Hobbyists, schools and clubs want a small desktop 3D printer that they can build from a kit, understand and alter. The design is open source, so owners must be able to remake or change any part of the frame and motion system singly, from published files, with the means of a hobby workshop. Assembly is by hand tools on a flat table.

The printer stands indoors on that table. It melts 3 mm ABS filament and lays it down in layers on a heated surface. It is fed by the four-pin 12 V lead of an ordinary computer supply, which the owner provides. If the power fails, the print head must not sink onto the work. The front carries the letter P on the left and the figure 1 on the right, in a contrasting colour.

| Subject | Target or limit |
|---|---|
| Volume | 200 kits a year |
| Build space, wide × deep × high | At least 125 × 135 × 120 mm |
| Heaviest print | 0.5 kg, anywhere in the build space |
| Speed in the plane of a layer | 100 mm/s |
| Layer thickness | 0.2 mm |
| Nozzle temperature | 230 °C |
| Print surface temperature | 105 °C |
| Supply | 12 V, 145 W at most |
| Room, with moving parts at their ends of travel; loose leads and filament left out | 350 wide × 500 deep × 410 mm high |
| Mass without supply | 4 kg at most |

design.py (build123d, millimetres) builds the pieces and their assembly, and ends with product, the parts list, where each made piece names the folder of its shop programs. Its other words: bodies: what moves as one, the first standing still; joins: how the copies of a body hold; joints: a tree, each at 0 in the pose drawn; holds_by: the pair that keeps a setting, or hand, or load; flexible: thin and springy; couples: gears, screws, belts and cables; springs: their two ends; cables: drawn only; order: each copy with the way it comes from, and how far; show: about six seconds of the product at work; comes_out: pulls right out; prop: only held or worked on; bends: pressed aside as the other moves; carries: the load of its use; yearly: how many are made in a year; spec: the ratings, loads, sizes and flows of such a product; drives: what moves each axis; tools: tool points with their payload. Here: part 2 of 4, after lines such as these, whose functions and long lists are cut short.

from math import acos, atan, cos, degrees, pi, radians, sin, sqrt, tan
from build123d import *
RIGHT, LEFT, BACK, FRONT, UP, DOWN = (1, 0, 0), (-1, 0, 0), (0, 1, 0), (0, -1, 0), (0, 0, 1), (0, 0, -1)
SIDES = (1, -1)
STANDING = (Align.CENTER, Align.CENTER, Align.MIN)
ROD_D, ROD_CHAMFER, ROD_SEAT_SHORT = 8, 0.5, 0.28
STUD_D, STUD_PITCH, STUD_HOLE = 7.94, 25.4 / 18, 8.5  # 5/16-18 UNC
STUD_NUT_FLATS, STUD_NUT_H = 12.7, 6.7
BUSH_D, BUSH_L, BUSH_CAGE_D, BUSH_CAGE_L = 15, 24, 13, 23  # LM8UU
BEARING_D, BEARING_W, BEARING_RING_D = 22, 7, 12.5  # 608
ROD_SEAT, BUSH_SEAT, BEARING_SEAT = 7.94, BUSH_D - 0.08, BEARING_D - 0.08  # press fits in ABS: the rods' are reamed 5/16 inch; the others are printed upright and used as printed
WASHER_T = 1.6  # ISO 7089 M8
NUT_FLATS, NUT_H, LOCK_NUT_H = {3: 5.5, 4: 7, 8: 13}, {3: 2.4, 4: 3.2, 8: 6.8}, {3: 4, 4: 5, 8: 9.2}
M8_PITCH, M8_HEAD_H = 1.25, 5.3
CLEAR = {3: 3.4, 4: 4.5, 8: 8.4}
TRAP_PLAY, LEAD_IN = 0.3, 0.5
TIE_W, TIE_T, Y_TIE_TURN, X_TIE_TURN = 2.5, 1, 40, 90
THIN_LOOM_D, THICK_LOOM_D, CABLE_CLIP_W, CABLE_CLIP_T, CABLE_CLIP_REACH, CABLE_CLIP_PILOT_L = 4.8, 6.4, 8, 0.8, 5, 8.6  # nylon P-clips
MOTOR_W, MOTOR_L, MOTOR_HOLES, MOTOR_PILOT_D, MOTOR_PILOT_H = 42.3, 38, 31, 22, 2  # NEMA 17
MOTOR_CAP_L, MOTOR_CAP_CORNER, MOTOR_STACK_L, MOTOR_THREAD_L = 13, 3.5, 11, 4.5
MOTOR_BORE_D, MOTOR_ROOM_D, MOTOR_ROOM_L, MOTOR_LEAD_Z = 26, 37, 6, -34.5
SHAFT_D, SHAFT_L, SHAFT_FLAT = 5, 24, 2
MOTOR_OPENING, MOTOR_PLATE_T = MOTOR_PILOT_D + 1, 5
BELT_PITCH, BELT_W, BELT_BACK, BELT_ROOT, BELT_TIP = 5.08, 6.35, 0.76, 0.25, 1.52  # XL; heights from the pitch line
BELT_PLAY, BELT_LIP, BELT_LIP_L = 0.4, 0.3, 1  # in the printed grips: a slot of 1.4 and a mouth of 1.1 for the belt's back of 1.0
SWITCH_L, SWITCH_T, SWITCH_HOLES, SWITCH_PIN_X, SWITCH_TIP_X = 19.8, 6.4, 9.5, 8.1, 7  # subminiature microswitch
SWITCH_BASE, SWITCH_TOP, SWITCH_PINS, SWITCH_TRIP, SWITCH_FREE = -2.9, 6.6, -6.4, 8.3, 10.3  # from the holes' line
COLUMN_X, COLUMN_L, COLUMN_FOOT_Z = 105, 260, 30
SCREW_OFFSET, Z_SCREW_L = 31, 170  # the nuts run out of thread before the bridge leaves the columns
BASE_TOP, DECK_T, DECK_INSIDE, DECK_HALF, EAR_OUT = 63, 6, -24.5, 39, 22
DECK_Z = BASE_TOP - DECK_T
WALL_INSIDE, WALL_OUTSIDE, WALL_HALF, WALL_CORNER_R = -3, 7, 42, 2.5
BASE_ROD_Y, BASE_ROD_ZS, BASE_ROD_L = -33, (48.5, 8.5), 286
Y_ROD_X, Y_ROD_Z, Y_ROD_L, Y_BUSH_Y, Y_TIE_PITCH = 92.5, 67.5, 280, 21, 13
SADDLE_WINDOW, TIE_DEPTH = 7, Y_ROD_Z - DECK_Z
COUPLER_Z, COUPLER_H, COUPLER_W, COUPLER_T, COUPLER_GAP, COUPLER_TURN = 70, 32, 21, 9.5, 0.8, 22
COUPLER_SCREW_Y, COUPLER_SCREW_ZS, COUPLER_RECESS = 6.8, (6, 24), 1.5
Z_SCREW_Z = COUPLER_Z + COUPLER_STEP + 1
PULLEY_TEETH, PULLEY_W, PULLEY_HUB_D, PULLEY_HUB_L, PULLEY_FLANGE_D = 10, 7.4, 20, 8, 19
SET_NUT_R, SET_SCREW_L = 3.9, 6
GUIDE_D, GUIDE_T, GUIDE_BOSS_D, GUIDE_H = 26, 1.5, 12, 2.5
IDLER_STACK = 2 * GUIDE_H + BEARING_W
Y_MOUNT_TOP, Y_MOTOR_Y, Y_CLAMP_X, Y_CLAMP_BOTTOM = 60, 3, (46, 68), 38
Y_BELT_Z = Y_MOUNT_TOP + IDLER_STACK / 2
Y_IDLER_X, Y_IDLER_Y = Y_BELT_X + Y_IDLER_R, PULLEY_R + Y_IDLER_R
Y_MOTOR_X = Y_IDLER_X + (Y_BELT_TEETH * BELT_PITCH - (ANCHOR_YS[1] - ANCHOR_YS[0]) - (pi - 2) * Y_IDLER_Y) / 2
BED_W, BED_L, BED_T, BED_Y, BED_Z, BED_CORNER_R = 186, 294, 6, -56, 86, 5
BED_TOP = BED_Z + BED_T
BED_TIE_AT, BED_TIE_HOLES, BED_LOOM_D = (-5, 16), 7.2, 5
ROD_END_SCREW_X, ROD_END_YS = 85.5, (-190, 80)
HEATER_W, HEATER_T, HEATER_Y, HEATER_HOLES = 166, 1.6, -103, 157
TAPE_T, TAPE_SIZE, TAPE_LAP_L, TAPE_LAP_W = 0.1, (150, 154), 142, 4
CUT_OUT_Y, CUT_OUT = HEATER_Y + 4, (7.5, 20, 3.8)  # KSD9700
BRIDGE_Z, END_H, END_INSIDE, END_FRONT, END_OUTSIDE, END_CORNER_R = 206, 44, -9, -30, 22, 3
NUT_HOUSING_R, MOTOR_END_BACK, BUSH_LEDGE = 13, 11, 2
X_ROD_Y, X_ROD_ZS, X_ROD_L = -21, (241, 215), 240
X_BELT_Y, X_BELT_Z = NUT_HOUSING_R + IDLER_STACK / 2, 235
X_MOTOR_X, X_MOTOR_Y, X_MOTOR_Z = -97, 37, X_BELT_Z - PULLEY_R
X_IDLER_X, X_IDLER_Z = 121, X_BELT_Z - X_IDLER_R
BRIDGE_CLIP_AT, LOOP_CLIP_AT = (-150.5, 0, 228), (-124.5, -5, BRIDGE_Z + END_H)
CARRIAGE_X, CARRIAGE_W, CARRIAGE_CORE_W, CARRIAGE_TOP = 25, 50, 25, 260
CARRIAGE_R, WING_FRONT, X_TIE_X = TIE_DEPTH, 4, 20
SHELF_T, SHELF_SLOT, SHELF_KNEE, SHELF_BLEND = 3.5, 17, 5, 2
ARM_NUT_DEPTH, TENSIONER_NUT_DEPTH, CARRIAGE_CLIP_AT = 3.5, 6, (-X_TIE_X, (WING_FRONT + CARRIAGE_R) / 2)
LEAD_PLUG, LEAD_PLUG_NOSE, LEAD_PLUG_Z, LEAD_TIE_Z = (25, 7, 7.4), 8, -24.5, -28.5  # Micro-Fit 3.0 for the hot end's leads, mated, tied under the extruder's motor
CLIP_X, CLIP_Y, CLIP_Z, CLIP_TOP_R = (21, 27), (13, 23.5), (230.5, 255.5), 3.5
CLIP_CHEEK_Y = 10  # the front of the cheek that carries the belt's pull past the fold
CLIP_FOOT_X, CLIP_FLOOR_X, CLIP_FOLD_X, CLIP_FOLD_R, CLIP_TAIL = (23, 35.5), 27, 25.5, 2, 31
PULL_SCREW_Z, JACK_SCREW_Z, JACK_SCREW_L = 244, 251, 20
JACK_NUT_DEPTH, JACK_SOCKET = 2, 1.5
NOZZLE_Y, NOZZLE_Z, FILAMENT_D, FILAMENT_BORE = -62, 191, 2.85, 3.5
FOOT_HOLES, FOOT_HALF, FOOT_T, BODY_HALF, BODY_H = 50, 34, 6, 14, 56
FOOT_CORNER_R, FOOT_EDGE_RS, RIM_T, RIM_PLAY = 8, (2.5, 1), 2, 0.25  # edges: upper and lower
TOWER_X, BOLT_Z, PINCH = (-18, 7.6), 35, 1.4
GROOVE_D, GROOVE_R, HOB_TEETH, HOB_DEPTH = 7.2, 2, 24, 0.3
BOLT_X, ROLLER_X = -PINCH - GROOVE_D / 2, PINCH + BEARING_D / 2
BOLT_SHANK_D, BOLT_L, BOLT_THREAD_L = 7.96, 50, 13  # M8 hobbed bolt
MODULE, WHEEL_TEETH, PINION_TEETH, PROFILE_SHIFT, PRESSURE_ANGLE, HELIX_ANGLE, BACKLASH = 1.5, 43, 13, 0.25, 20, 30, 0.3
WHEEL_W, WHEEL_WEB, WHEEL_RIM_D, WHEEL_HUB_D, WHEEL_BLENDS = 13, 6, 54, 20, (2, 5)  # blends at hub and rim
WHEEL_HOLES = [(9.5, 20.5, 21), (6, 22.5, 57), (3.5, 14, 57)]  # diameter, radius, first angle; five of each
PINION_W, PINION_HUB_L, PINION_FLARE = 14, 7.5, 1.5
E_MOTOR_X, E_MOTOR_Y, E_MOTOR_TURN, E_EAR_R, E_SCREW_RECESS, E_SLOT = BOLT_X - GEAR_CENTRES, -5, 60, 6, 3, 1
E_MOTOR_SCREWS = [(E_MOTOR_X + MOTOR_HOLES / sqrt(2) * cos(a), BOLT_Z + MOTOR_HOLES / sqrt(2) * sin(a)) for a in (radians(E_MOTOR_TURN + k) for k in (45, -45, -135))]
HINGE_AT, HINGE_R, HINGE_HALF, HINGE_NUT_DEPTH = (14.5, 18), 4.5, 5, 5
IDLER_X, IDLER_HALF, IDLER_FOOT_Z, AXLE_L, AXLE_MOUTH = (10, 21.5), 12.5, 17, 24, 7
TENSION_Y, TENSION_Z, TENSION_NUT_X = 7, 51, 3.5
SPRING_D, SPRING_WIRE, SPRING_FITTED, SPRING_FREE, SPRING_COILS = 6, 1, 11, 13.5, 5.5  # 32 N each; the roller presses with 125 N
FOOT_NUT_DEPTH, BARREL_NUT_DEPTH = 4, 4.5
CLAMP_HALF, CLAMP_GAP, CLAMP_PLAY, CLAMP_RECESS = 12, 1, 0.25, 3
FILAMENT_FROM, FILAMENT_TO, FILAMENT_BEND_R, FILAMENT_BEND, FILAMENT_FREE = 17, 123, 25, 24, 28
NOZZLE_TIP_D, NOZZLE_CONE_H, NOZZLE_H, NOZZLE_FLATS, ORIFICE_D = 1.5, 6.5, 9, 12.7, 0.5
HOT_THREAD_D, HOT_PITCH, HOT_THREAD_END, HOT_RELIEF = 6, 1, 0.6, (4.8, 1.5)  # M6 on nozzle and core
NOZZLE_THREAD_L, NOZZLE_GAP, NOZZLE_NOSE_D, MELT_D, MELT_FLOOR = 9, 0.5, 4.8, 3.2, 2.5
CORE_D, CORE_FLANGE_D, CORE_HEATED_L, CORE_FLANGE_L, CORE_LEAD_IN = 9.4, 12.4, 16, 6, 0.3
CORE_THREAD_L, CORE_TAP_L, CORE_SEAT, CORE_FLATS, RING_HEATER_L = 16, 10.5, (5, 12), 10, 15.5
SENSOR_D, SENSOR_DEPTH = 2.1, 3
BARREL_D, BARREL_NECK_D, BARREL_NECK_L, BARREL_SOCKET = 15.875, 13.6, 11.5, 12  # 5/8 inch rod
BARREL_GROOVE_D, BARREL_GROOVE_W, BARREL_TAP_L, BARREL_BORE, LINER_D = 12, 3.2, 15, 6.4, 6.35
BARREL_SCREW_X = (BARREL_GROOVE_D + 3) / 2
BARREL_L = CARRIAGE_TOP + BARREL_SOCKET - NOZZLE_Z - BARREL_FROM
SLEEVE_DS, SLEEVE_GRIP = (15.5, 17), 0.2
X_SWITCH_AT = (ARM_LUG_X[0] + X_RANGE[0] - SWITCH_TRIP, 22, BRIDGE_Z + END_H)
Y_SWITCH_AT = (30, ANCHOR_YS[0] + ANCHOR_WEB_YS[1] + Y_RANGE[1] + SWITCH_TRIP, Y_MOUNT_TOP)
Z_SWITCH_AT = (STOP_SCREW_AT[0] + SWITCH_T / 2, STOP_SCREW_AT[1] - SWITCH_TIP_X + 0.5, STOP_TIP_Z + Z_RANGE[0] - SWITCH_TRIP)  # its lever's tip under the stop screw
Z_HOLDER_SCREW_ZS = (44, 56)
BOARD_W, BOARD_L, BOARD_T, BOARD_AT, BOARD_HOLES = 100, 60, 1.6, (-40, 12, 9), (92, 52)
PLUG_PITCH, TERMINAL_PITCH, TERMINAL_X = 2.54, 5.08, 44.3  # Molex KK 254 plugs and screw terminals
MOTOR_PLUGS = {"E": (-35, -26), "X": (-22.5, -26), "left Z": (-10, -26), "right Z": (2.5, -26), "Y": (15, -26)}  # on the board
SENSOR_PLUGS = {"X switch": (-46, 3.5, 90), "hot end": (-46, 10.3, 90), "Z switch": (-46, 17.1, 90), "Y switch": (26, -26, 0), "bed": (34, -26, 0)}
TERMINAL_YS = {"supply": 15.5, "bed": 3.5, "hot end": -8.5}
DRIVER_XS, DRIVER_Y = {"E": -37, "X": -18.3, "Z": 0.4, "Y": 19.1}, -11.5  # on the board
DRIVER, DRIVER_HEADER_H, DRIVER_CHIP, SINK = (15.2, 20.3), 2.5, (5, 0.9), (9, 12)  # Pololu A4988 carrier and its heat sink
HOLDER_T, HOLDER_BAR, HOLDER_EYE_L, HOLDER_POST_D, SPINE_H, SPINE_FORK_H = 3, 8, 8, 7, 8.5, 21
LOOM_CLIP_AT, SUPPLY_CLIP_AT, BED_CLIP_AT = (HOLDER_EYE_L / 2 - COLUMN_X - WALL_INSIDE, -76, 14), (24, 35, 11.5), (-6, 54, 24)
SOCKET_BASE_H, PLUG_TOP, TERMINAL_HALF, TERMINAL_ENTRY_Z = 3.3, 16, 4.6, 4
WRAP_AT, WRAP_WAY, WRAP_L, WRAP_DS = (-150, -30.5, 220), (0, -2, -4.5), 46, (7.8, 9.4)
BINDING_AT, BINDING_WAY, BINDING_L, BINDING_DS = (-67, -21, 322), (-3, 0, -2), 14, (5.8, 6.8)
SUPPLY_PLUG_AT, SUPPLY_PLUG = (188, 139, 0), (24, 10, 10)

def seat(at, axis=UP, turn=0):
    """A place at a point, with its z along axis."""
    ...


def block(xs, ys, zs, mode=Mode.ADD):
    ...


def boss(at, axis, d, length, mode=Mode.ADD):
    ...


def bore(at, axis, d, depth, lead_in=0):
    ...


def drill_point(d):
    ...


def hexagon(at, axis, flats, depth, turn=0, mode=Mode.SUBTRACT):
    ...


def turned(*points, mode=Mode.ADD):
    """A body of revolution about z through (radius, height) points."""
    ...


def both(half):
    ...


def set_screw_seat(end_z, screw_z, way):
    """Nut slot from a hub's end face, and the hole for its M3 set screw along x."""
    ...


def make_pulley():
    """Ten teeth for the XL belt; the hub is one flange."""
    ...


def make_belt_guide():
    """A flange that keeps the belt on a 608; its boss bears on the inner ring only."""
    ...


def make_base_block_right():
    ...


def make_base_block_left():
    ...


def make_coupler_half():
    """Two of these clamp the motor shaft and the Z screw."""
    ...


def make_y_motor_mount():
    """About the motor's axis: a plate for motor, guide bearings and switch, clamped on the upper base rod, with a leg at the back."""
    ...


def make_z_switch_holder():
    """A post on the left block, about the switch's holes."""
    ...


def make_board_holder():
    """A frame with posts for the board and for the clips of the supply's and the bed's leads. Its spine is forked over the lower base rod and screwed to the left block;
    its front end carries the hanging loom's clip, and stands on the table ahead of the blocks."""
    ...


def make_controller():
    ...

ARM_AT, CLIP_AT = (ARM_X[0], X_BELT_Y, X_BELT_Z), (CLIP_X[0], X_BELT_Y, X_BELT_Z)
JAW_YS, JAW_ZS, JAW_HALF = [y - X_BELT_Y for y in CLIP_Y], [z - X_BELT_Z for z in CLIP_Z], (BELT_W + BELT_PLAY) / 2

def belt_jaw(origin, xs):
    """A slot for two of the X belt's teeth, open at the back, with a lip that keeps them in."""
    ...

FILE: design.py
def make_belt_clip():
    """About the belt's pitch line. The belt's right end locks in the toothed floor and is folded back over the bar.
    The lower screw draws the clip to the arm, by one tooth in all; the upper one jacks it square."""
    thick, foot, fold, (bottom, top) = CLIP_X[1] - CLIP_X[0], [x - CLIP_X[0] for x in CLIP_FOOT_X], CLIP_FOLD_X - CLIP_X[0], JAW_ZS
    roof, bar = 2 * CLIP_FOLD_R + BELT_TIP + BELT_PLAY, CLIP_FOLD_R - BELT_BACK
    front, pull = CLIP_CHEEK_Y - X_BELT_Y, PULL_SCREW_Z - X_BELT_Z
    with BuildPart() as clip:
        with BuildSketch(Plane.YZ) as upright:
            Polygon((front, roof), (JAW_YS[1], roof), (JAW_YS[1], top), (front, top), align=None)
            chamfer(upright.vertices().sort_by_distance((front, top, 0))[0], CLIP_TOP_R + JAW_YS[0] - front)
            fillet(upright.vertices().sort_by_distance((JAW_YS[1], top, 0))[0], CLIP_TOP_R)
        extrude(amount=thick)
        with BuildSketch(Plane.XZ.offset(JAW_HALF)):
            Polygon((foot[0], bottom), (foot[1], bottom), (foot[1], CLIP_FOLD_R + bar), (thick, pull), (0, roof), (foot[0], roof - foot[0]), align=None)
        extrude(amount=-front - JAW_HALF)
        block((CLIP_FLOOR_X - CLIP_X[0], foot[1]), JAW_YS, (bottom, -BELT_ROOT - BELT_PLAY))
        block((fold, foot[1]), JAW_YS, (CLIP_FOLD_R - bar, CLIP_FOLD_R + bar))
        boss((fold, JAW_YS[0], CLIP_FOLD_R), BACK, 2 * bar, JAW_YS[1] - JAW_YS[0])
        belt_jaw(CLIP_AT, (fold, foot[1]))
        for z in (PULL_SCREW_Z, JACK_SCREW_Z):
            bore((0, 0, z - X_BELT_Z), RIGHT, CLEAR[3], thick)
        hexagon((0, 0, JACK_SCREW_Z - X_BELT_Z), RIGHT, NUT_FLATS[3] + TRAP_PLAY, JACK_NUT_DEPTH, 30)
    return clip.part


# ======== Extruder
def herringbone(teeth, shift, width, hand):
    """A disc with involute double-helical teeth about its middle plane, with a tooth along x."""
    pitch_r, alpha = MODULE * teeth / 2, radians(PRESSURE_ANGLE)
    base_r, root_r, tip_r = pitch_r * cos(alpha), pitch_r + MODULE * (shift - 1.25), pitch_r + MODULE * (shift + 0.9)
    involute = lambda r: tan(acos(base_r / r)) - acos(base_r / r) if r > base_r else 0
    half = lambda r: (MODULE * (pi / 2 + 2 * shift * tan(alpha)) - BACKLASH / 2) / (2 * pitch_r) + involute(pitch_r) - involute(r)
    radii = [root_r + (tip_r - root_r) * k / 3 for k in range(4)]
    point = lambda r, a: (r * cos(a), r * sin(a))
    with BuildSketch(mode=Mode.PRIVATE) as outline:
        with BuildLine():
            for k in range(teeth):
                a, step = 2 * pi * k / teeth, 2 * pi / teeth
                Spline([point(r, a - half(r)) for r in radii])
                Line(point(tip_r, a - half(tip_r)), point(tip_r, a + half(tip_r)))
                Spline([point(r, a + half(r)) for r in radii[::-1]])
                Line(point(root_r, a + half(root_r)), point(root_r, a + step - half(root_r)))
        make_face()
    twist = hand * degrees(width / 2 * tan(radians(HELIX_ANGLE)) / pitch_r)
    for side in SIDES:
        loft([Pos(0, 0, side * width / 2 * k / 3) * Rot(0, 0, twist * k / 3) * outline.face() for k in range(4)])


def make_gear_wheel():
    face, web, hub, rim = WHEEL_W / 2, WHEEL_WEB - WHEEL_W / 2, WHEEL_HUB_D / 2, WHEEL_RIM_D / 2
    with BuildPart() as wheel:
        herringbone(WHEEL_TEETH, -PROFILE_SHIFT, WHEEL_W, 1)
        with BuildSketch(Plane.XZ) as dish:
            Polygon((hub, web), (rim, web), (rim, face - 1), (rim + 1, face), (hub - 1, face), (hub, face - 1), align=None)
            for corner, blend in zip(dish.vertices().group_by(Axis.Y)[0].sort_by(Axis.X), WHEEL_BLENDS):
                fillet(dish.vertices().sort_by_distance(corner)[0], blend)
        revolve(axis=Axis.Z, mode=Mode.SUBTRACT)
        with BuildSketch():
            Circle(ROD_D / 2 + 0.05)
            for d, radius, first in WHEEL_HOLES:
                with PolarLocations(radius, 5, first):
                    Circle(d / 2)
        extrude(amount=face, both=True, mode=Mode.SUBTRACT)
        hexagon((0, 0, face), DOWN, NUT_FLATS[8] + TRAP_PLAY, M8_HEAD_H, 30)
    return wheel.part


def make_pinion():
    """Its hub flares out to the teeth's tips, so that they print without support."""
    end, hub = -PINION_W / 2 - PINION_HUB_L, PULLEY_HUB_D / 2
    with BuildPart() as pinion:
        herringbone(PINION_TEETH, PROFILE_SHIFT, PINION_W, -1)
        turned((0, end), (hub, end), (hub, -PINION_W / 2 - PINION_FLARE), (hub + PINION_FLARE, -PINION_W / 2), (0, -PINION_W / 2))
        bore((0, 0, end), UP, SHAFT_D + 0.1, PINION_W + PINION_HUB_L, LEAD_IN)
        set_screw_seat(end, end + PINION_HUB_L / 2, 1)
    return pinion.part


def make_extruder_body():
    """A rounded foot whose rim drops over the carriage's shelf and locates it, the front half of the barrel's seat, bearing tower, hinge boss and the motor's plate."""
    (top_ear, _, low_ear), neck = E_MOTOR_SCREWS, CARRIAGE_CORE_W / 2 + SHELF_BLEND + RIM_PLAY
    with BuildPart() as body:
        with BuildSketch(Plane.XY.offset(-SHELF_T)):
            RectangleRounded(2 * FOOT_HALF, 2 * BODY_HALF, FOOT_CORNER_R)
        extrude(amount=SHELF_T + FOOT_T)
        for face, radius in zip((-1, 0), FOOT_EDGE_RS):
            fillet(body.edges().group_by(Axis.Z)[face], radius)
        with BuildSketch():
            RectangleRounded(2 * (FOOT_HALF - RIM_T), 2 * (BODY_HALF - RIM_T), FOOT_CORNER_R - RIM_T)
            Polygon((-FOOT_HALF, SHELF_KNEE - 1), (neck, SHELF_KNEE - 1), (neck, BODY_HALF), (-FOOT_HALF, BODY_HALF), align=None)  # lets the shelf's neck pass
        extrude(amount=-SHELF_T, mode=Mode.SUBTRACT)
        block(TOWER_X, both(BODY_HALF), (0, BODY_H))
        block(both(CLAMP_HALF), both(BODY_HALF), (0, BARREL_SOCKET))
        with BuildSketch(Plane.XZ.offset(BODY_HALF)):
            Polygon((TOWER_X[0], 0), (TOWER_X[0], BODY_H), (top_ear[0] + 2, top_ear[1] + E_EAR_R - 0.5), (top_ear[0], BOLT_Z + MOTOR_OPENING / 2 + 3), (E_MOTOR_X, BOLT_Z), (low_ear[0] - 4, low_ear[1]), (FOOT_CORNER_R - FOOT_HALF, 0), align=None)
            with Locations(top_ear, low_ear):
                SlotCenterToCenter(E_SLOT, 2 * E_EAR_R)
            with Locations((E_MOTOR_X - MOTOR_W / 2, BOLT_Z)):
                SlotCenterToCenter(MOTOR_W + E_SLOT, MOTOR_OPENING, mode=Mode.SUBTRACT)
        extrude(amount=-BODY_HALF - E_MOTOR_Y)
        for width, depth in ((CLEAR[3], BODY_HALF + E_MOTOR_Y), (6.2, E_SCREW_RECESS)):  # slots that set the mesh
            with BuildSketch(Plane.XZ.offset(BODY_HALF)):
                with Locations(E_MOTOR_SCREWS):
                    SlotCenterToCenter(E_SLOT, width)
            extrude(amount=-depth, mode=Mode.SUBTRACT)
        block((TOWER_X[1], HINGE_AT[0]), both(HINGE_HALF), [HINGE_AT[1] + u for u in both(HINGE_R)])
        boss((HINGE_AT[0], -HINGE_HALF, HINGE_AT[1]), BACK, 2 * HINGE_R, 2 * HINGE_HALF)
        bore((HINGE_AT[0], -HINGE_HALF, HINGE_AT[1]), BACK, 3.2, 2 * HINGE_HALF)
        bore((BOLT_X, -BODY_HALF, BOLT_Z), BACK, 11, 2 * BODY_HALF)
        block((BOLT_X, TOWER_X[1]), both(BEARING_W / 2 + 0.7), [BOLT_Z + u for u in both(7)], Mode.SUBTRACT)  # where the filament is pinched
        bore((ROLLER_X, -BEARING_W / 2 - 0.7, BOLT_Z), BACK, BEARING_D + 1.6, BEARING_W + 1.4)
        bore((0, 0, 0), UP, BARREL_D, BARREL_SOCKET, LEAD_IN)
        block(both(CLAMP_HALF + CLAMP_PLAY), (-CLAMP_GAP / 2, BODY_HALF), (0, BARREL_SOCKET), Mode.SUBTRACT)  # room for the barrel's clamp
        bore((0, 0, BODY_H), DOWN, FILAMENT_BORE, BODY_H, 0.4)
        for side, inward in zip(SIDES, (FRONT, BACK)):
            bore((BOLT_X, side * BODY_HALF, BOLT_Z), inward, BEARING_SEAT, BEARING_W, 0.3)  # 608
            bore((BOLT_X, side * BODY_HALF, BOLT_Z), inward, BEARING_D - 5, BEARING_W + 0.75)
            bore((TOWER_X[1], side * TENSION_Y, TENSION_Z), LEFT, CLEAR[3], 14)
            block((TENSION_NUT_X - LOCK_NUT_H[3] - TRAP_PLAY, TENSION_NUT_X), [side * TENSION_Y + u for u in both((NUT_FLATS[3] + TRAP_PLAY) / 2)], (TENSION_Z - 3.4, BODY_H), Mode.SUBTRACT)
            bore((side * FOOT_HOLES / 2, 0, 0), UP, CLEAR[4], FOOT_T)
            hexagon((side * FOOT_HOLES / 2, 0, FOOT_T), DOWN, NUT_FLATS[4] + TRAP_PLAY, FOOT_NUT_DEPTH)
            pin = (side * BARREL_SCREW_X, -BODY_HALF, BARREL_SOCKET / 2)  # the clamp's screws
            bore(pin, BACK, 3.2, 2 * BODY_HALF)
            hexagon(pin, BACK, NUT_FLATS[3] + TRAP_PLAY, BARREL_NUT_DEPTH)
    return body.part


def make_barrel_clamp():
    """The rear half of the barrel's seat. Two screws draw it onto the barrel across an open gap, and lie in the barrel's groove."""
    with BuildPart() as clamp:
        block(both(CLAMP_HALF), (CLAMP_GAP / 2, BODY_HALF), (CLAMP_PLAY, BARREL_SOCKET - CLAMP_PLAY))
        bore((0, 0, CLAMP_PLAY), UP, BARREL_D, BARREL_SOCKET)
        for x in both(BARREL_SCREW_X):
            bore((x, BODY_HALF, BARREL_SOCKET / 2), FRONT, 3.2, BODY_HALF)
            bore((x, BODY_HALF, BARREL_SOCKET / 2), FRONT, 6, CLAMP_RECESS)
    return clamp.part


def make_idler_block():
    """About its hinge. Round lugs let it swing open until it lies on the foot's screw. Its face stays clear of the tower, so that the springs press on the filament alone; empty, its axle rests on the tower.
    The axle is pressed in from the side; its seat's lips keep the roller in."""
    xs, roller = [x - HINGE_AT[0] for x in IDLER_X], (ROLLER_X - HINGE_AT[0], BOLT_Z - HINGE_AT[1])
    foot, top = IDLER_FOOT_Z - HINGE_AT[1], BODY_H - HINGE_AT[1]
    tangent = atan(foot / xs[1]) - acos(HINGE_R / sqrt(foot**2 + xs[1] ** 2))
    with BuildPart() as idler:
        with BuildSketch(Plane.XZ):
            with BuildLine():
                outline = Polyline((HINGE_R * cos(tangent), HINGE_R * sin(tangent)), (xs[1], foot), (xs[1], top), (xs[0], top), (xs[0], 0))
                RadiusArc(outline @ 1, outline @ 0, -HINGE_R)
            make_face()
        extrude(amount=IDLER_HALF, both=True)
        fillet(idler.faces().sort_by(Axis.Z)[-1].edges().filter_by(Axis.X), 3)
        block((xs[0], HINGE_R + 0.5), both(HINGE_HALF + 0.25), (-HINGE_R, HINGE_R + 2), Mode.SUBTRACT)
        bore((0, -IDLER_HALF, 0), BACK, 3.2, 2 * IDLER_HALF)
        hexagon((0, -IDLER_HALF, 0), BACK, NUT_FLATS[3] + TRAP_PLAY, HINGE_NUT_DEPTH, 30)
        bore((roller[0], -BEARING_W / 2 - 0.5, roller[1]), BACK, BEARING_D + 1.6, BEARING_W + 1)
        block((roller[0], xs[1]), both(BEARING_W / 2 + 0.5), [roller[1] + u for u in both(8.5)], Mode.SUBTRACT)
        bore((roller[0], IDLER_HALF, roller[1]), FRONT, ROD_SEAT, 2 * IDLER_HALF, LEAD_IN)
        block((xs[0], roller[0]), both(IDLER_HALF), [roller[1] + u for u in both(AXLE_MOUTH / 2)], Mode.SUBTRACT)
        for y in both(TENSION_Y):
            bore((xs[0], y, TENSION_Z - HINGE_AT[1]), RIGHT, 4, xs[1] - xs[0])
    return idler.part


def make_spring():
    with BuildPart() as spring:
        boss((0, 0, 0), UP, SPRING_D, SPRING_FITTED)
        bore((0, 0, 0), UP, SPRING_D - 2 * SPRING_WIRE, SPRING_FITTED)
    return spring.part


# ======== Hot end
def threaded_end(shoulder, top):
    r, (relief_d, relief_l) = HOT_THREAD_D / 2, HOT_RELIEF
    turned((0, shoulder), (relief_d / 2, shoulder), (relief_d / 2, shoulder + relief_l), (r, shoulder + relief_l), (r, top - HOT_THREAD_END), (r - HOT_THREAD_END, top), (0, top))


def make_nozzle():
    """Its nose seals on the floor of the core's socket, bore to bore, while the hexagon stays clear of the core."""
    shoulder, top, slope = NOZZLE_H - NOZZLE_GAP, NOZZLE_H + CORE_SEAT[1], (NOZZLE_FLATS - NOZZLE_TIP_D) / 2 / NOZZLE_CONE_H
    with BuildPart() as nozzle:
        hexagon((0, 0, 0), UP, NOZZLE_FLATS, shoulder, mode=Mode.ADD)
        turned((0, 0), (NOZZLE_TIP_D / 2, 0), (NOZZLE_TIP_D / 2 + slope * shoulder, shoulder), (0, shoulder), mode=Mode.INTERSECT)
        threaded_end(shoulder, NOZZLE_H + NOZZLE_THREAD_L)
        boss((0, 0, top), DOWN, NOZZLE_NOSE_D, CORE_SEAT[1] - NOZZLE_THREAD_L)
        turned((0, top), (MELT_D / 2, top), (MELT_D / 2, MELT_FLOOR), (0, MELT_FLOOR - drill_point(MELT_D)), mode=Mode.SUBTRACT)
        bore((0, 0, 0), UP, ORIFICE_D, MELT_FLOOR)
    return nozzle.part


def make_heater_core():
    """Carries the ring heater and the thermistor between barrel and nozzle. A 10 mm spanner holds its flats while the nozzle is tightened."""
    shoulder = CORE_HEATED_L + CORE_FLANGE_L
    top = shoulder + CORE_THREAD_L
    with BuildPart() as core:
        turned((0, 0), (CORE_D / 2 - CORE_LEAD_IN, 0), (CORE_D / 2, CORE_LEAD_IN), (CORE_D / 2, CORE_HEATED_L), (CORE_FLANGE_D / 2, CORE_HEATED_L), (CORE_FLANGE_D / 2, shoulder), (0, shoulder))
        block(both(CORE_FLATS / 2), both(CORE_FLANGE_D), (0, shoulder), Mode.INTERSECT)
        threaded_end(shoulder, top)
        bore((0, 0, 0), UP, HOT_THREAD_D, CORE_TAP_L)
        bore((0, 0, 0), UP, *CORE_SEAT)
        bore((0, 0, 0), UP, MELT_D, top)
        bore((0, CORE_FLANGE_D / 2, shoulder - CORE_FLANGE_L / 2), FRONT, SENSOR_D, SENSOR_DEPTH)
    return core.part


def make_barrel():
    r, groove = BARREL_D / 2, [BARREL_L - BARREL_SOCKET / 2 + u for u in both(BARREL_GROOVE_W / 2)]
    with BuildPart() as barrel:
        turned((0, 0), (BARREL_NECK_D / 2 - LEAD_IN, 0), (BARREL_NECK_D / 2, LEAD_IN), (BARREL_NECK_D / 2, BARREL_NECK_L), (r, BARREL_NECK_L), (r, groove[0]), (BARREL_GROOVE_D / 2, groove[0]),
               (BARREL_GROOVE_D / 2, groove[1]), (r, groove[1]), (r, BARREL_L - LEAD_IN), (r - LEAD_IN, BARREL_L), (0, BARREL_L))
        bore((0, 0, 0), UP, HOT_THREAD_D, BARREL_TAP_L)
        bore((0, 0, BARREL_L), DOWN, BARREL_BORE, BARREL_L - BARREL_TAP_L)
    return barrel.part


# ======== Bought parts
def tube(outside, inside, length):
    with BuildPart() as part:
        boss((0, 0, 0), UP, outside, length)
        bore((0, 0, 0), UP, inside, length)
    return part.part


def rod(d, length, edge=ROD_CHAMFER):
    with BuildPart() as part:
        boss((0, 0, 0), UP, d, length)
        chamfer(part.edges().filter_by(GeomType.CIRCLE), edge)
    return part.part


def shank(d, length):
    return [(0, -length), (0.38 * d, -length), (d / 2, 0.12 * d - length), (d / 2, 0)]


def cap_screw(d, length):
    head, key = {3: (5.5, 2.5), 4: (7, 3)}[d]
    with BuildPart() as screw:
        turned(*shank(d, length), (head / 2, 0), (head / 2, 0.9 * d), (0.45 * head, d), (0, d))
        hexagon((0, 0, d), DOWN, key, 0.55 * d)
    return screw.part


def button_screw(length):
    with BuildPart() as screw:
        turned(*shank(4, length), (3.8, 0), (3.8, 0.3), (3.45, 0.9), (1.55, 2.2), (0, 2.2))
        hexagon((0, 0, 2.2), DOWN, 2.5, 1.3)
    return screw.part


def pan_screw(d, length):
    """Machine screws have a flat end, tapping screws a point."""
    head, high = {2.2: (4.2, 1.8), 2.9: (5.5, 2.4), 3: (5.6, 2.4), 4: (8, 3.1)}[d]
    tip = shank(d, length) if d >= 3 else [(0, -length), (0.1 * d, -length), (d / 2, 0.8 * d - length), (d / 2, 0)]
    with BuildPart() as screw:
        turned(*tip, (head / 2, 0), (head / 2, high), (0, high))
        fillet(screw.edges().group_by(Axis.Z)[-1], high / 2)
        with Locations((0, 0, high)), PolarLocations(0, 2, angular_range=180):
            Box(0.5 * head, 0.12 * head, high, mode=Mode.SUBTRACT)
    return screw.part


def set_screw():
    with BuildPart() as screw:
        turned(*shank(3, SET_SCREW_L), (0, 0))
        hexagon((0, 0, 0), DOWN, 1.5, 2.3)
    return screw.part


def chamfered_hexagon(flats, high):
    hexagon((0, 0, 0), UP, flats, high, mode=Mode.ADD)
    turned((0, 0), (flats / 2, 0), (0.6 * flats, 0.07 * flats), (0.6 * flats, high - 0.07 * flats), (flats / 2, high), (0, high), mode=Mode.INTERSECT)


def nut(d, flats=None, high=None, locking=False):
    flats, high = flats or NUT_FLATS[d], high or NUT_H[d]
    with BuildPart() as part:
        chamfered_hexagon(flats, high)
        if locking:
            turned((0, high), (0.47 * flats, high), (0.4 * flats, LOCK_NUT_H[d]), (0, LOCK_NUT_H[d]))
        bore((0, 0, 0), UP, d, 2 * high)
    return part.part


def hexagon_bolt(length):
    with BuildPart() as bolt:
        chamfered_hexagon(NUT_FLATS[8], M8_HEAD_H)
        turned(*shank(8, length), (0, 0))
    return bolt.part


GROOVE_AT = BODY_HALF + WASHER_T + WHEEL_W - M8_HEAD_H


def hobbed_bolt():
    """A stock M8 bolt with a hollow groove, toothed by a tap, that centres and grips the filament. Its lock nut is run up only until the end play is gone."""
    r, thread_end = BOLT_SHANK_D / 2, BOLT_THREAD_L - BOLT_L
    with BuildPart() as bolt:
        chamfered_hexagon(NUT_FLATS[8], M8_HEAD_H)
        turned(*shank(8, BOLT_L)[:-1], (4, thread_end), (r, thread_end + 1), (r, 0), (0, 0))
        with Locations((0, 0, -GROOVE_AT)):
            Torus(GROOVE_D / 2 + GROOVE_R, GROOVE_R, mode=Mode.SUBTRACT)
            with PolarLocations(GROOVE_D / 2 + GROOVE_R, HOB_TEETH, 180 / HOB_TEETH):
                Cylinder(GROOVE_R + HOB_DEPTH, 0.4, rotation=(90, 0, 0), mode=Mode.SUBTRACT)
    return bolt.part


def bearing_outer_ring():
    with BuildPart() as ring:
        turned((6.3, 0.3), (8.8, 0.3), (8.8, 0), (BEARING_D / 2, 0), (BEARING_D / 2, BEARING_W), (8.8, BEARING_W), (8.8, BEARING_W - 0.3), (6.3, BEARING_W - 0.3))
    return ring.part


def bushing_shell():
    with BuildPart() as shell:
        Cylinder(BUSH_D / 2, BUSH_L)
        chamfer(shell.edges().filter_by(GeomType.CIRCLE), 0.3)
        for z in (-8.75, 7.65):
            turned((7.15, z), (8, z), (8, z + 1.1), (7.15, z + 1.1), mode=Mode.SUBTRACT)
        Cylinder(BUSH_CAGE_D / 2, BUSH_CAGE_L, mode=Mode.SUBTRACT)
        Cylinder(BUSH_CAGE_D / 2 - 0.4, BUSH_L, mode=Mode.SUBTRACT)
    return shell.part


def bushing_cage():
    """Ball cage and seals."""
    with BuildPart() as cage:
        Cylinder(BUSH_CAGE_D / 2, BUSH_CAGE_L)
        Cylinder(ROD_D / 2 + 0.015, BUSH_L, mode=Mode.SUBTRACT)
    return cage.part

def bushing_tie(head_turn):
    """Drawn tight round a bushing and the saddle on its -y side."""
    with BuildPart() as tie:
        with BuildSketch():
            for grow, mode in ((TIE_T, Mode.ADD), (0, Mode.SUBTRACT)):
                Circle(BUSH_D / 2 + grow, mode=mode)
                Rectangle(BUSH_D + 2 * grow, TIE_DEPTH + grow, align=(Align.CENTER, Align.MAX), mode=mode)
        extrude(amount=TIE_W / 2, both=True)
        with Locations(Rot(0, 0, head_turn) * Pos(0, BUSH_D / 2 + 2.2)):
            Box(4.5, 3.4, 4.5)
    return tie.part


def bed_lead_tie():
    """Drawn tight through the bed, on whose face y = 0 its head lies, and round the leads under it."""
    with BuildPart() as tie:
        with BuildSketch():
            for grow, mode in ((TIE_T, Mode.ADD), (0, Mode.SUBTRACT)):
                with Locations((0, -grow)):
                    Rectangle(BED_LOOM_D + 2 * grow, BED_T + BED_LOOM_D / 2 + grow, align=(Align.CENTER, Align.MIN), mode=mode)
                with Locations((0, BED_T + BED_LOOM_D / 2)):
                    Circle(BED_LOOM_D / 2 + grow, mode=mode)
        extrude(amount=TIE_W / 2, both=True)
        block(both(2.25), (-3.4, 0), both(2.25))
    return tie.part


def socket_tie():
    """Drawn tight round a motor's cap and the socket on its +x side."""
    flat, corner = MOTOR_W / 2, MOTOR_W / 2 - MOTOR_CAP_CORNER
    half = [(flat + LEAD_PLUG[2], LEAD_PLUG[1] / 2), (flat, corner), (corner, flat), (-corner, flat), (-flat, corner)]
    with BuildPart() as tie:
        with BuildSketch():
            inside = Polygon(*half, *[(x, -y) for x, y in half[::-1]], align=None)
            offset(amount=TIE_T)
            add(inside, mode=Mode.SUBTRACT)
        extrude(amount=TIE_W / 2, both=True)
        block(both(2.25), (flat, flat + 3.4), both(2.25))
    return tie.part


def bed_tape():
    """The surface that is printed on; it laps over the heater's sides onto the plywood."""
    edge = HEATER_W / 2
    with BuildPart() as tape:
        with BuildSketch(Plane.XZ):
            half = [(edge, 0), (edge, -HEATER_T), (edge + TAPE_LAP_W, -HEATER_T), (edge + TAPE_LAP_W, TAPE_T - HEATER_T), (edge + TAPE_T, TAPE_T - HEATER_T), (edge + TAPE_T, TAPE_T)]
            Polygon(*half, *[(-x, z) for x, z in half[::-1]], align=None)
        extrude(amount=TAPE_LAP_L / 2, both=True)
        Box(*TAPE_SIZE, TAPE_T, align=STANDING)
    return tape.part


def clip_ring(d):
    return (d / 2 + CABLE_CLIP_REACH, d / 2 + CABLE_CLIP_T)


def cable_clip(d):
    """A P-clip about its screw; the wires run along y."""
    with BuildPart() as clip:
        with BuildSketch(Plane.XZ):
            with Locations((-CABLE_CLIP_W / 2, 0)):
                Rectangle(CABLE_CLIP_W / 2 + clip_ring(d)[0], 2 * CABLE_CLIP_T, align=Align.MIN)
            with Locations(clip_ring(d)):
                Circle(d / 2 + CABLE_CLIP_T)
                Circle(d / 2, mode=Mode.SUBTRACT)
        extrude(amount=CABLE_CLIP_W / 2, both=True)
        bore((0, 0, 0), UP, CLEAR[3], 2 * CABLE_CLIP_T)
    return clip.part


def cut_out():
    """Bimetal switch in its case; the leads leave at +y."""
    with BuildPart() as case:
        block(both(CUT_OUT[0] / 2), (0, CUT_OUT[1]), (-CUT_OUT[2], 0))
        fillet(case.edges().filter_by(Axis.Y), 0.8)
    return case.part


def motor_slice(top, length, corner):
    with BuildSketch(Plane.XY.offset(top)) as outline:
        Rectangle(MOTOR_W, MOTOR_W)
        chamfer(outline.vertices(), corner)
        fillet(outline.vertices(), 2)
    extrude(outline.sketch, amount=-length)


STACK_Z = (-MOTOR_CAP_L - MOTOR_STACK_L, -MOTOR_CAP_L)
MOTOR_BEARING_ZS = (STACK_Z[1] + MOTOR_ROOM_L, STACK_Z[0] - MOTOR_ROOM_L - 5)


def motor_front_cap():
    with BuildPart() as cap:
        motor_slice(0, MOTOR_CAP_L, MOTOR_CAP_CORNER)
        boss((0, 0, 0), UP, MOTOR_PILOT_D, MOTOR_PILOT_H)
        bore((0, 0, MOTOR_PILOT_H), DOWN, 9, MOTOR_CAP_L, 0.5)
        bore((0, 0, STACK_Z[1]), UP, MOTOR_ROOM_D, MOTOR_ROOM_L)
        bore((0, 0, MOTOR_BEARING_ZS[0]), UP, 16, 5)
        with GridLocations(MOTOR_HOLES, MOTOR_HOLES, 2, 2):
            bore((0, 0, 0), DOWN, 3, MOTOR_THREAD_L + 1.5)
    return cap.part


def motor_stator():
    """The lamination stack, with eight poles."""
    with BuildPart() as stator:
        motor_slice(STACK_Z[1], MOTOR_STACK_L, 5.5)
        with BuildSketch(Plane.XY.offset(STACK_Z[0])):
            Circle(MOTOR_ROOM_D / 2)
            Circle(MOTOR_BORE_D / 2 + 1, mode=Mode.SUBTRACT)
            with PolarLocations(0, 4, angular_range=180):
                Rectangle(MOTOR_W, 4, mode=Mode.SUBTRACT)
            with PolarLocations(0, 4, 22.5, 180):
                Rectangle(MOTOR_BORE_D + 4, 1.6)
            Circle(MOTOR_BORE_D / 2)
        extrude(amount=MOTOR_STACK_L, mode=Mode.SUBTRACT)
    return stator.part


def motor_winding():
    """Eight coils, joined by their lead ring."""
    with BuildPart() as winding:
        with Locations((0, 0, sum(STACK_Z) / 2)), PolarLocations(MOTOR_BORE_D / 2 + 2.8, 8):
            Box(3.4, 9.6, MOTOR_STACK_L + 7)
            Box(3.4, 4, MOTOR_STACK_L, mode=Mode.SUBTRACT)
        turned((14.5, STACK_Z[0] - 4.5), (17, STACK_Z[0] - 4.5), (17, STACK_Z[0] - 3.5), (14.5, STACK_Z[0] - 3.5))
    return winding.part


def motor_rear_cap():
    with BuildPart() as cap:
        motor_slice(STACK_Z[0], MOTOR_L + STACK_Z[0], MOTOR_CAP_CORNER)
        block(both(4), (0, MOTOR_W / 2 + 1.5), (MOTOR_LEAD_Z - 2, MOTOR_LEAD_Z + 2))
        bore((0, 0, STACK_Z[0]), DOWN, MOTOR_ROOM_D, MOTOR_ROOM_L)
        bore((0, 0, MOTOR_BEARING_ZS[1]), UP, 16, 5)
        bore((0, 0, -MOTOR_L), UP, 9, 5)
        with GridLocations(MOTOR_HOLES, MOTOR_HOLES, 2, 2):  # heads of the tie screws
            bore((0, 0, -MOTOR_L), UP, 6, 2.5)
            boss((0, 0, 0.5 - MOTOR_L), UP, 5, 2)
    return cap.part


def motor_rotor():
    """Shaft with its flat, and two cups with the magnet between them."""
    r, middle = MOTOR_BORE_D / 2 - 0.15, sum(STACK_Z) / 2
    with BuildPart() as rotor:
        turned((0, MOTOR_BEARING_ZS[1] - 1), (SHAFT_D / 2, MOTOR_BEARING_ZS[1] - 1), (SHAFT_D / 2, STACK_Z[0]), (r, STACK_Z[0]), (r, middle - 0.5), (r - 1.5, middle - 0.5), (r - 1.5, middle + 0.5),
               (r, middle + 0.5), (r, STACK_Z[1]), (SHAFT_D / 2, STACK_Z[1]), (SHAFT_D / 2, SHAFT_L - 0.4), (SHAFT_D / 2 - 0.4, SHAFT_L), (0, SHAFT_L))
        block((SHAFT_FLAT, SHAFT_D), both(SHAFT_D), (3, SHAFT_L), Mode.SUBTRACT)
    return rotor.part


def switch_case():
    """On z = 0, with its lever toward +y and three solder pins toward -y."""
    with BuildPart() as case:
        block(both(SWITCH_L / 2), (SWITCH_BASE, SWITCH_TOP), (0, SWITCH_T))
        for x in (-SWITCH_PIN_X, 0.7, SWITCH_PIN_X):
            block((x - 0.3, x + 0.3), (SWITCH_PINS, SWITCH_BASE), (1.7, SWITCH_T - 1.7))
        for x in both(SWITCH_HOLES / 2):
            bore((x, 0, 0), UP, 2.4, SWITCH_T)
        add(switch_lever(), mode=Mode.SUBTRACT)
    return case.part


def switch_lever():
    with BuildPart() as lever:
        with BuildSketch(Plane.XY.offset(SWITCH_T / 2)):
            Polygon((-8.25, SWITCH_TOP - 4), (-8, SWITCH_TOP - 4), (-8, SWITCH_TOP + 0.75), (SWITCH_TIP_X, SWITCH_FREE - 0.25), (SWITCH_TIP_X, SWITCH_FREE), (-8.25, SWITCH_TOP + 0.95), align=None)
        extrude(amount=1.8, both=True)
    return lever.part


def hot_end_sleeve():
    """Silicone, with a window at the back for the leads, and slit above it, so that it pulls off to free the core's flats."""
    neck, top = CORE_HEATED_L + CORE_FLANGE_L, CORE_HEATED_L + CORE_FLANGE_L + BARREL_NECK_L
    with BuildPart() as sleeve:
        turned((CORE_FLANGE_D / 2 - SLEEVE_GRIP, 0), (SLEEVE_DS[0] / 2 - 0.8, 0), (SLEEVE_DS[0] / 2, 2.5), (SLEEVE_DS[0] / 2, neck - 3), (SLEEVE_DS[1] / 2, neck + 4), (SLEEVE_DS[1] / 2, top),
               (BARREL_NECK_D / 2 - SLEEVE_GRIP, top), (BARREL_NECK_D / 2 - SLEEVE_GRIP, neck), (CORE_FLANGE_D / 2 - SLEEVE_GRIP, neck))
        block(both(2.5), (0, SLEEVE_DS[1]), (CORE_HEATED_L - 5, neck), Mode.SUBTRACT)
        block(both(0.4), (0, SLEEVE_DS[1]), (neck, top), Mode.SUBTRACT)
    return sleeve.part


def socket(ways):
    """Molex KK 254 header: base, pins, and the wall that keys its plug."""
    with BuildPart() as header:
        block(both(ways * PLUG_PITCH / 2), both(2.9), (0, SOCKET_BASE_H))
        block(both((ways - 1) * PLUG_PITCH / 2), (-2.9, -1.9), (0, 11.7))
        with GridLocations(PLUG_PITCH, 0, ways, 1):
            Box(0.64, 0.64, 11, align=STANDING)
    return header.part


def plug(ways):
    half = ways * PLUG_PITCH / 2
    with BuildPart() as housing:
        block(both(half), (-1.9, 2.9), (SOCKET_BASE_H, PLUG_TOP))
        for x in both(half - 0.5):
            block((x - 0.5, x + 0.5), (-2.9, -1.9), (SOCKET_BASE_H, 10))
        with GridLocations(PLUG_PITCH, 0, ways, 1):
            Box(0.64, 0.64, 11.5, align=STANDING, mode=Mode.SUBTRACT)
    return housing.part


def terminal():
    """Two screw clamps; the wires go in from +x."""
    with BuildPart() as body:
        with BuildSketch(Plane.XZ):
            Polygon((-5.2, 0), (TERMINAL_HALF, 0), (TERMINAL_HALF, 8), (2.6, 13.8), (-2.6, 13.8), (-5.2, 9), align=None)
        extrude(amount=TERMINAL_PITCH, both=True)
        for y in both(TERMINAL_PITCH / 2):
            bore((0, y, 13.8), DOWN, 3.8, 2)
            block((TERMINAL_HALF - 0.5, TERMINAL_HALF), (y - 1.5, y + 1.5), [TERMINAL_ENTRY_Z + u for u in both(2.3)], Mode.SUBTRACT)
    return body.part


def stepper_driver():
    """A carrier on two pin headers, with its chip and trimmer."""
    top = DRIVER_HEADER_H + BOARD_T
    with BuildPart() as driver:
        with GridLocations(DRIVER[0] - PLUG_PITCH, 0, 2, 1):
            Box(PLUG_PITCH, DRIVER[1], DRIVER_HEADER_H, align=STANDING)
        with Locations((0, 0, DRIVER_HEADER_H)):
            Box(*DRIVER, BOARD_T, align=STANDING)
        with Locations((0, 0, top)):
            Box(DRIVER_CHIP[0], *DRIVER_CHIP, align=STANDING)
        boss((2.5, -7.8, top), UP, 3, 1.2)
    return driver.part


def heat_sink():
    with BuildPart() as sink:
        Box(SINK[0], *SINK, align=STANDING)
        with Locations((0, 0, 2)), GridLocations(2, 0, 4, 1):
            Box(1.2, *SINK, align=STANDING, mode=Mode.SUBTRACT)
    return sink.part


def lead_socket():
    """Micro-Fit housing on the loom, about the mated pair's middle; the hot end's plug goes in from -x."""
    length, width, height = LEAD_PLUG
    with BuildPart() as housing:
        block((LEAD_PLUG_NOSE - length / 2, length / 2), both(width / 2), (0, height))
        block((LEAD_PLUG_NOSE - length / 2, 2 * LEAD_PLUG_NOSE - length / 2), both(width / 2 - 0.7), (0.7, height - 0.7), Mode.SUBTRACT)
    return housing.part


def lead_plug():
    length, width, height = LEAD_PLUG
    with BuildPart() as housing:
        block((-length / 2, LEAD_PLUG_NOSE - length / 2), both(width / 2), (0, height))
        block((-length / 2, 2 * LEAD_PLUG_NOSE - length / 2), both(width / 2 - 0.7), (0.7, height - 0.7))
        block((2 - length / 2, -2), both(1.5), (height, height + 1.4))  # latch
    return housing.part


def supply_plug():
    """Mini-Fit housing for the supply's four-pin 12 V lead; the wires go in from -x. ATX12V: pins 1 and 2, the lower row, are minus; pins 3 and 4, at the catch, are plus."""
    length, width, height = SUPPLY_PLUG
    with BuildPart() as housing:
        block((0, length), both(width / 2), (0, height))
        block((length - 5, length - 2), both(1.7), (height, height + 1.3))
        with Locations(seat((length, 0, height / 2), LEFT)), GridLocations(4.2, 4.2, 2, 2):
            Box(3.7, 3.7, 10, align=STANDING, mode=Mode.SUBTRACT)
    return housing.part


def filament():
    with BuildPart() as strand:
        with BuildLine(Plane.XZ):
            straight = Line((0, FILAMENT_FROM), (0, FILAMENT_TO))
            bend = JernArc(straight @ 1, straight % 1, FILAMENT_BEND_R, FILAMENT_BEND)
            Line(bend @ 1, bend @ 1 + (bend % 1) * FILAMENT_FREE)
        with BuildSketch(Plane.XY.offset(FILAMENT_FROM)):
            Circle(FILAMENT_D / 2)
        sweep()
    return strand.part


# ======== Where things stand
Z_SCREW_XS = [side * (COLUMN_X + SCREW_OFFSET) for side in SIDES]
EXTRUDER = Pos(CARRIAGE_X, NOZZLE_Y, CARRIAGE_TOP)
HOT_END = Pos(CARRIAGE_X, NOZZLE_Y, NOZZLE_Z)
WHEEL_Y = -BODY_HALF - WASHER_T - WHEEL_W / 2
SHAFTS = [*(seat((x, 0, DECK_Z)) for x in Z_SCREW_XS), seat((Y_MOTOR_X, Y_MOTOR_Y, Y_MOUNT_TOP - MOTOR_PLATE_T)), seat((X_MOTOR_X, X_MOTOR_Y, X_MOTOR_Z), FRONT), EXTRUDER * seat((E_MOTOR_X, E_MOTOR_Y, BOLT_Z), FRONT)]
MOTORS = [shaft * Rot(0, 0, turn) for shaft, turn in zip(SHAFTS, (90, -90, 90, 90, E_MOTOR_TURN + 180))]  # Z right, Z left, Y, X, E
PULLEYS = [seat((Y_MOTOR_X, Y_MOTOR_Y, Y_BELT_Z)), seat((X_MOTOR_X, X_BELT_Y, X_MOTOR_Z), BACK)]
PINION = EXTRUDER * seat((E_MOTOR_X, WHEEL_Y, BOLT_Z), FRONT)
HUBS = [*(p * Pos(0, 0, (PULLEY_W + PULLEY_HUB_L) / 2) for p in PULLEYS), PINION * Pos(0, 0, -(PINION_W + PINION_HUB_L) / 2)]
IDLERS = [*(seat((Y_IDLER_X, Y_MOTOR_Y + y, Y_MOUNT_TOP)) for y in both(Y_IDLER_Y)), seat((X_IDLER_X, NUT_HOUSING_R, X_IDLER_Z), BACK)]
BEARINGS = [*(p * Pos(0, 0, GUIDE_H) for p in IDLERS), *(EXTRUDER * seat((x, y, BOLT_Z), BACK) for x, y in ((BOLT_X, -BODY_HALF), (BOLT_X, BODY_HALF - BEARING_W), (ROLLER_X, -BEARING_W / 2)))]
BUSHINGS = [*(seat((side * Y_ROD_X, y, Y_ROD_Z), BACK) for side in SIDES for y in both(Y_BUSH_Y)),
            *(seat((side * COLUMN_X, 0, BRIDGE_Z + BUSH_LEDGE + BUSH_L * k)) for side in SIDES for k in (0.5, 1.5)),
            *(seat((CARRIAGE_X + x, X_ROD_Y, z), RIGHT) for x, z in ((BUSH_L / 2 + 0.5, X_ROD_ZS[0]), (-BUSH_L / 2 - 0.5, X_ROD_ZS[0]), (0, X_ROD_ZS[1])))]
Y_TIES = [seat((side * Y_ROD_X, y + u, Y_ROD_Z), FRONT) for side in SIDES for y in both(Y_BUSH_Y) for u in both(Y_TIE_PITCH / 2)]
X_TIES = [seat((CARRIAGE_X + x, X_ROD_Y, X_ROD_ZS[0]), LEFT, 90) for x in both(X_TIE_X)]
COUPLERS = [Pos(x, 0, COUPLER_Z) * Rot(0, 0, COUPLER_TURN) for x in Z_SCREW_XS]
COUPLER_SEATS = [(c, y, z) for c in COUPLERS for y in both(COUPLER_SCREW_Y) for z in COUPLER_SCREW_ZS]
SWITCH_SEATS = [seat(Y_SWITCH_AT, UP, 180), seat(Z_SWITCH_AT, LEFT, 180), seat(X_SWITCH_AT, UP, -90)]
SWITCHES = [SWITCH_SEATS[0], SWITCH_SEATS[1] * seat((0, 0, SWITCH_T), DOWN, 180), SWITCH_SEATS[2]]  # the Z switch lies on its other side, with the lever's tip to the back
BASE_FACES = [seat((x, BASE_ROD_Y, z), way) for z, faces in zip(BASE_ROD_ZS, (
    [(COLUMN_X + WALL_OUTSIDE, RIGHT), (COLUMN_X + WALL_INSIDE, LEFT), (Y_CLAMP_X[1], RIGHT), (Y_CLAMP_X[0], LEFT), (-COLUMN_X - WALL_INSIDE, RIGHT), (-COLUMN_X - WALL_OUTSIDE, LEFT)],
    [(COLUMN_X + WALL_OUTSIDE, RIGHT), (COLUMN_X + WALL_INSIDE, LEFT), (HOLDER_EYE_L - COLUMN_X - WALL_INSIDE, RIGHT), (-COLUMN_X - WALL_OUTSIDE, LEFT)])) for x, way in faces]
ROD_ENDS = [(side, y) for side in SIDES for y in ROD_END_YS]
Z_MOTOR_SEATS = [(side * (COLUMN_X + SCREW_OFFSET - MOTOR_HOLES / 2), y, BASE_TOP) for side in SIDES for y in both(MOTOR_HOLES / 2)]
BELT_MOTOR_SEATS = [shaft * Pos(x, y, MOTOR_PLATE_T) for shaft, xs in ((SHAFTS[2], both(MOTOR_HOLES / 2)), (SHAFTS[3], [MOTOR_HOLES / 2])) for x in xs for y in both(MOTOR_HOLES / 2)]
BOARD_TOP = Pos(*BOARD_AT) * Pos(0, 0, BOARD_T)
MOTOR_SOCKETS = {name: BOARD_TOP * Pos(*at) for name, at in MOTOR_PLUGS.items()}
SENSOR_SOCKETS = {name: BOARD_TOP * seat((x, y, 0), UP, turn) for name, (x, y, turn) in SENSOR_PLUGS.items()}
TERMINALS = {name: BOARD_TOP * Pos(TERMINAL_X, y) for name, y in TERMINAL_YS.items()}
DRIVERS = [BOARD_TOP * Pos(x, DRIVER_Y) for x in DRIVER_XS.values()]
WRAP, BINDING = seat(WRAP_AT, WRAP_WAY), seat(BINDING_AT, BINDING_WAY)
HOT_END_PLUG = MOTORS[4] * Plane((MOTOR_W / 2, 0, LEAD_PLUG_Z), x_dir=DOWN, z_dir=RIGHT).location
THIN_CLIPS = {"supply": seat(SUPPLY_CLIP_AT, UP, -90), "carriage": Pos(CARRIAGE_X, X_ROD_Y) * seat((*CARRIAGE_CLIP_AT, CARRIAGE_TOP), UP, -90), "bed": seat(BED_CLIP_AT), "loop": seat(LOOP_CLIP_AT)}
THICK_CLIPS = {"base": seat(LOOM_CLIP_AT, UP, 90), "bridge": seat(BRIDGE_CLIP_AT, LEFT, -90)}

if __name__ == "__main__":
    m3_lock_nut, m4_lock_nut, m8_lock_nut = (nut(d, locking=True) for d in (3, 4, 8))
    stud_nut, m8_washer, spring = nut(STUD_D, STUD_NUT_FLATS, STUD_NUT_H), tube(16, 8.4, WASHER_T), make_spring()
    m3x10, m3x20, m3x25, m3x35 = (cap_screw(3, length) for length in (10, 20, 25, 35))
    copies = lambda piece, places: [place * piece for place in places]
    assembly = Compound(children=[
        Pos(COLUMN_X, 0, 0) * make_base_block_right(),  # Right base block-1
        Pos(-COLUMN_X, 0, 0) * make_base_block_left(),  # Left base block-1
        *copies(rod(STUD_D, BASE_ROD_L), [seat((-BASE_ROD_L / 2, BASE_ROD_Y, z), RIGHT) for z in BASE_ROD_ZS]),  # Base rod
        *copies(m8_washer, BASE_FACES),  # Base washer
        *copies(stud_nut, [face * Pos(0, 0, WASHER_T) for face in BASE_FACES]),  # Base nut
        *copies(rod(ROD_D, COLUMN_L), [Pos(side * COLUMN_X, 0, COLUMN_FOOT_Z) for side in SIDES]),  # Column rod
        *copies(motor_front_cap(), MOTORS),  # Motor front cap
        *copies(motor_stator(), MOTORS),  # Motor stator
        *copies(motor_winding(), MOTORS),  # Motor winding
        *copies(motor_rear_cap(), MOTORS),  # Motor rear cap
        *copies(tube(16, SHAFT_D + 0.02, 5), [motor * Pos(0, 0, z) for motor in MOTORS for z in MOTOR_BEARING_ZS]),  # Motor bearing
        *copies(motor_rotor(), SHAFTS),  # Motor rotor
        *copies(m3x10, [Pos(*at) for at in Z_MOTOR_SEATS]),  # Motor screw
        *copies(m3x10, [EXTRUDER * seat((x, E_SCREW_RECESS - BODY_HALF, z), FRONT) for x, z in E_MOTOR_SCREWS]),  # Motor screw
        *copies(cap_screw(3, 8), BELT_MOTOR_SEATS),  # Short motor screw
        *copies(bushing_shell(), BUSHINGS),  # Linear bushing
        *copies(bushing_cage(), BUSHINGS),  # Bushing cage
        *copies(bushing_tie(Y_TIE_TURN), Y_TIES),  # Bushing tie
        *copies(bushing_tie(X_TIE_TURN), X_TIES),  # Carriage tie
        *copies(make_coupler_half(), [coupler * Rot(0, 0, turn) for coupler in COUPLERS for turn in (0, 180)]),  # Coupler half
        *copies(m3x20, [c * seat((COUPLER_RECESS - COUPLER_T, y, z), LEFT) for c, y, z in COUPLER_SEATS]),  # Coupler screw
        *copies(m3_lock_nut, [c * seat((COUPLER_T - COUPLER_RECESS, y, z), RIGHT, 30) for c, y, z in COUPLER_SEATS]),  # Coupler nut
        *copies(rod(STUD_D, Z_SCREW_L), [Pos(x, 0, Z_SCREW_Z) for x in Z_SCREW_XS]),  # Z screw
        Pos(Y_MOTOR_X, Y_MOTOR_Y, 0) * make_y_motor_mount(),  # Y motor mount-1
        *copies(make_pulley(), PULLEYS),  # Pulley
        *copies(nut(3), [hub * seat((SET_NUT_R, 0, 0), RIGHT, 30) for hub in HUBS]),  # Hub nut
        *copies(set_screw(), [hub * seat((SHAFT_FLAT + SET_SCREW_L, 0, 0), RIGHT) for hub in HUBS]),  # Set screw
        *copies(make_belt_guide(), [idler * face for idler in IDLERS for face in (Pos(), seat((0, 0, IDLER_STACK), DOWN))]),  # Belt guide
        *copies(tube(BEARING_RING_D, 8, BEARING_W), BEARINGS),  # Bearing inner ring
        *copies(bearing_outer_ring(), BEARINGS),  # Bearing outer ring
        *copies(m8_washer, [idler * Pos(0, 0, IDLER_STACK) for idler in IDLERS] + [idler * seat((0, 0, -MOTOR_PLATE_T), DOWN) for idler in IDLERS[:2]]),  # Idler washer
        *copies(hexagon_bolt(30), [idler * Pos(0, 0, IDLER_STACK + WASHER_T) for idler in IDLERS]),  # Idler bolt
        *copies(m8_lock_nut, [idler * seat((0, 0, -MOTOR_PLATE_T - washer), DOWN, 30) for idler, washer in zip(IDLERS, (WASHER_T, WASHER_T, 0))]),  # Idler nut
        *copies(switch_case(), SWITCHES),  # Home switch
        *copies(switch_lever(), SWITCHES),  # Switch lever
        *copies(pan_screw(2.2, 13), [switch * Pos(x, 0, SWITCH_T) for switch in SWITCH_SEATS for x in both(SWITCH_HOLES / 2)]),  # Switch screw
        Pos(*Z_SWITCH_AT) * make_z_switch_holder(),  # Z switch holder-1
        *copies(pan_screw(2.9, 16), [*(seat((*Z_SWITCH_AT[:2], z), LEFT) for z in Z_HOLDER_SCREW_ZS), seat((-COLUMN_X - WALL_OUTSIDE, -BASE_ROD_Y, BASE_ROD_ZS[1]), LEFT)]),  # Holder screw
        Pos(*BOARD_AT[:2]) * make_board_holder(),  # Board holder-1
        Pos(*BOARD_AT) * make_controller(),  # Controller-1
        *copies(pan_screw(2.9, 9.5), [Pos(*BOARD_AT) * Pos(x, y, BOARD_T) for x in both(BOARD_HOLES[0] / 2) for y in both(BOARD_HOLES[1] / 2)]),  # Board screw
        *copies(socket(4), MOTOR_SOCKETS.values()),  # Motor socket
        *copies(plug(4), MOTOR_SOCKETS.values()),  # Motor plug
        *copies(socket(2), SENSOR_SOCKETS.values()),  # Sensor socket
        *copies(plug(2), SENSOR_SOCKETS.values()),  # Sensor plug
        *copies(terminal(), TERMINALS.values()),  # Screw terminal
        *copies(stepper_driver(), DRIVERS),  # Stepper driver
        *copies(heat_sink(), [driver * Pos(0, 0, DRIVER_HEADER_H + BOARD_T + DRIVER_CHIP[1]) for driver in DRIVERS]),  # Driver heat sink
        Pos(*SUPPLY_PLUG_AT) * supply_plug(),  # Supply plug-1
        *copies(cable_clip(THIN_LOOM_D), THIN_CLIPS.values()),  # Small cable clip
        *copies(cable_clip(THICK_LOOM_D), THICK_CLIPS.values()),  # Large cable clip
        *copies(pan_screw(2.9, 9.5), [clip * Pos(0, 0, 2 * CABLE_CLIP_T) for clip in (*THIN_CLIPS.values(), *THICK_CLIPS.values())]),  # Clip screw
        seat((*BED_TIE_AT, BED_TOP), BACK) * bed_lead_tie(),  # Bed lead tie-1
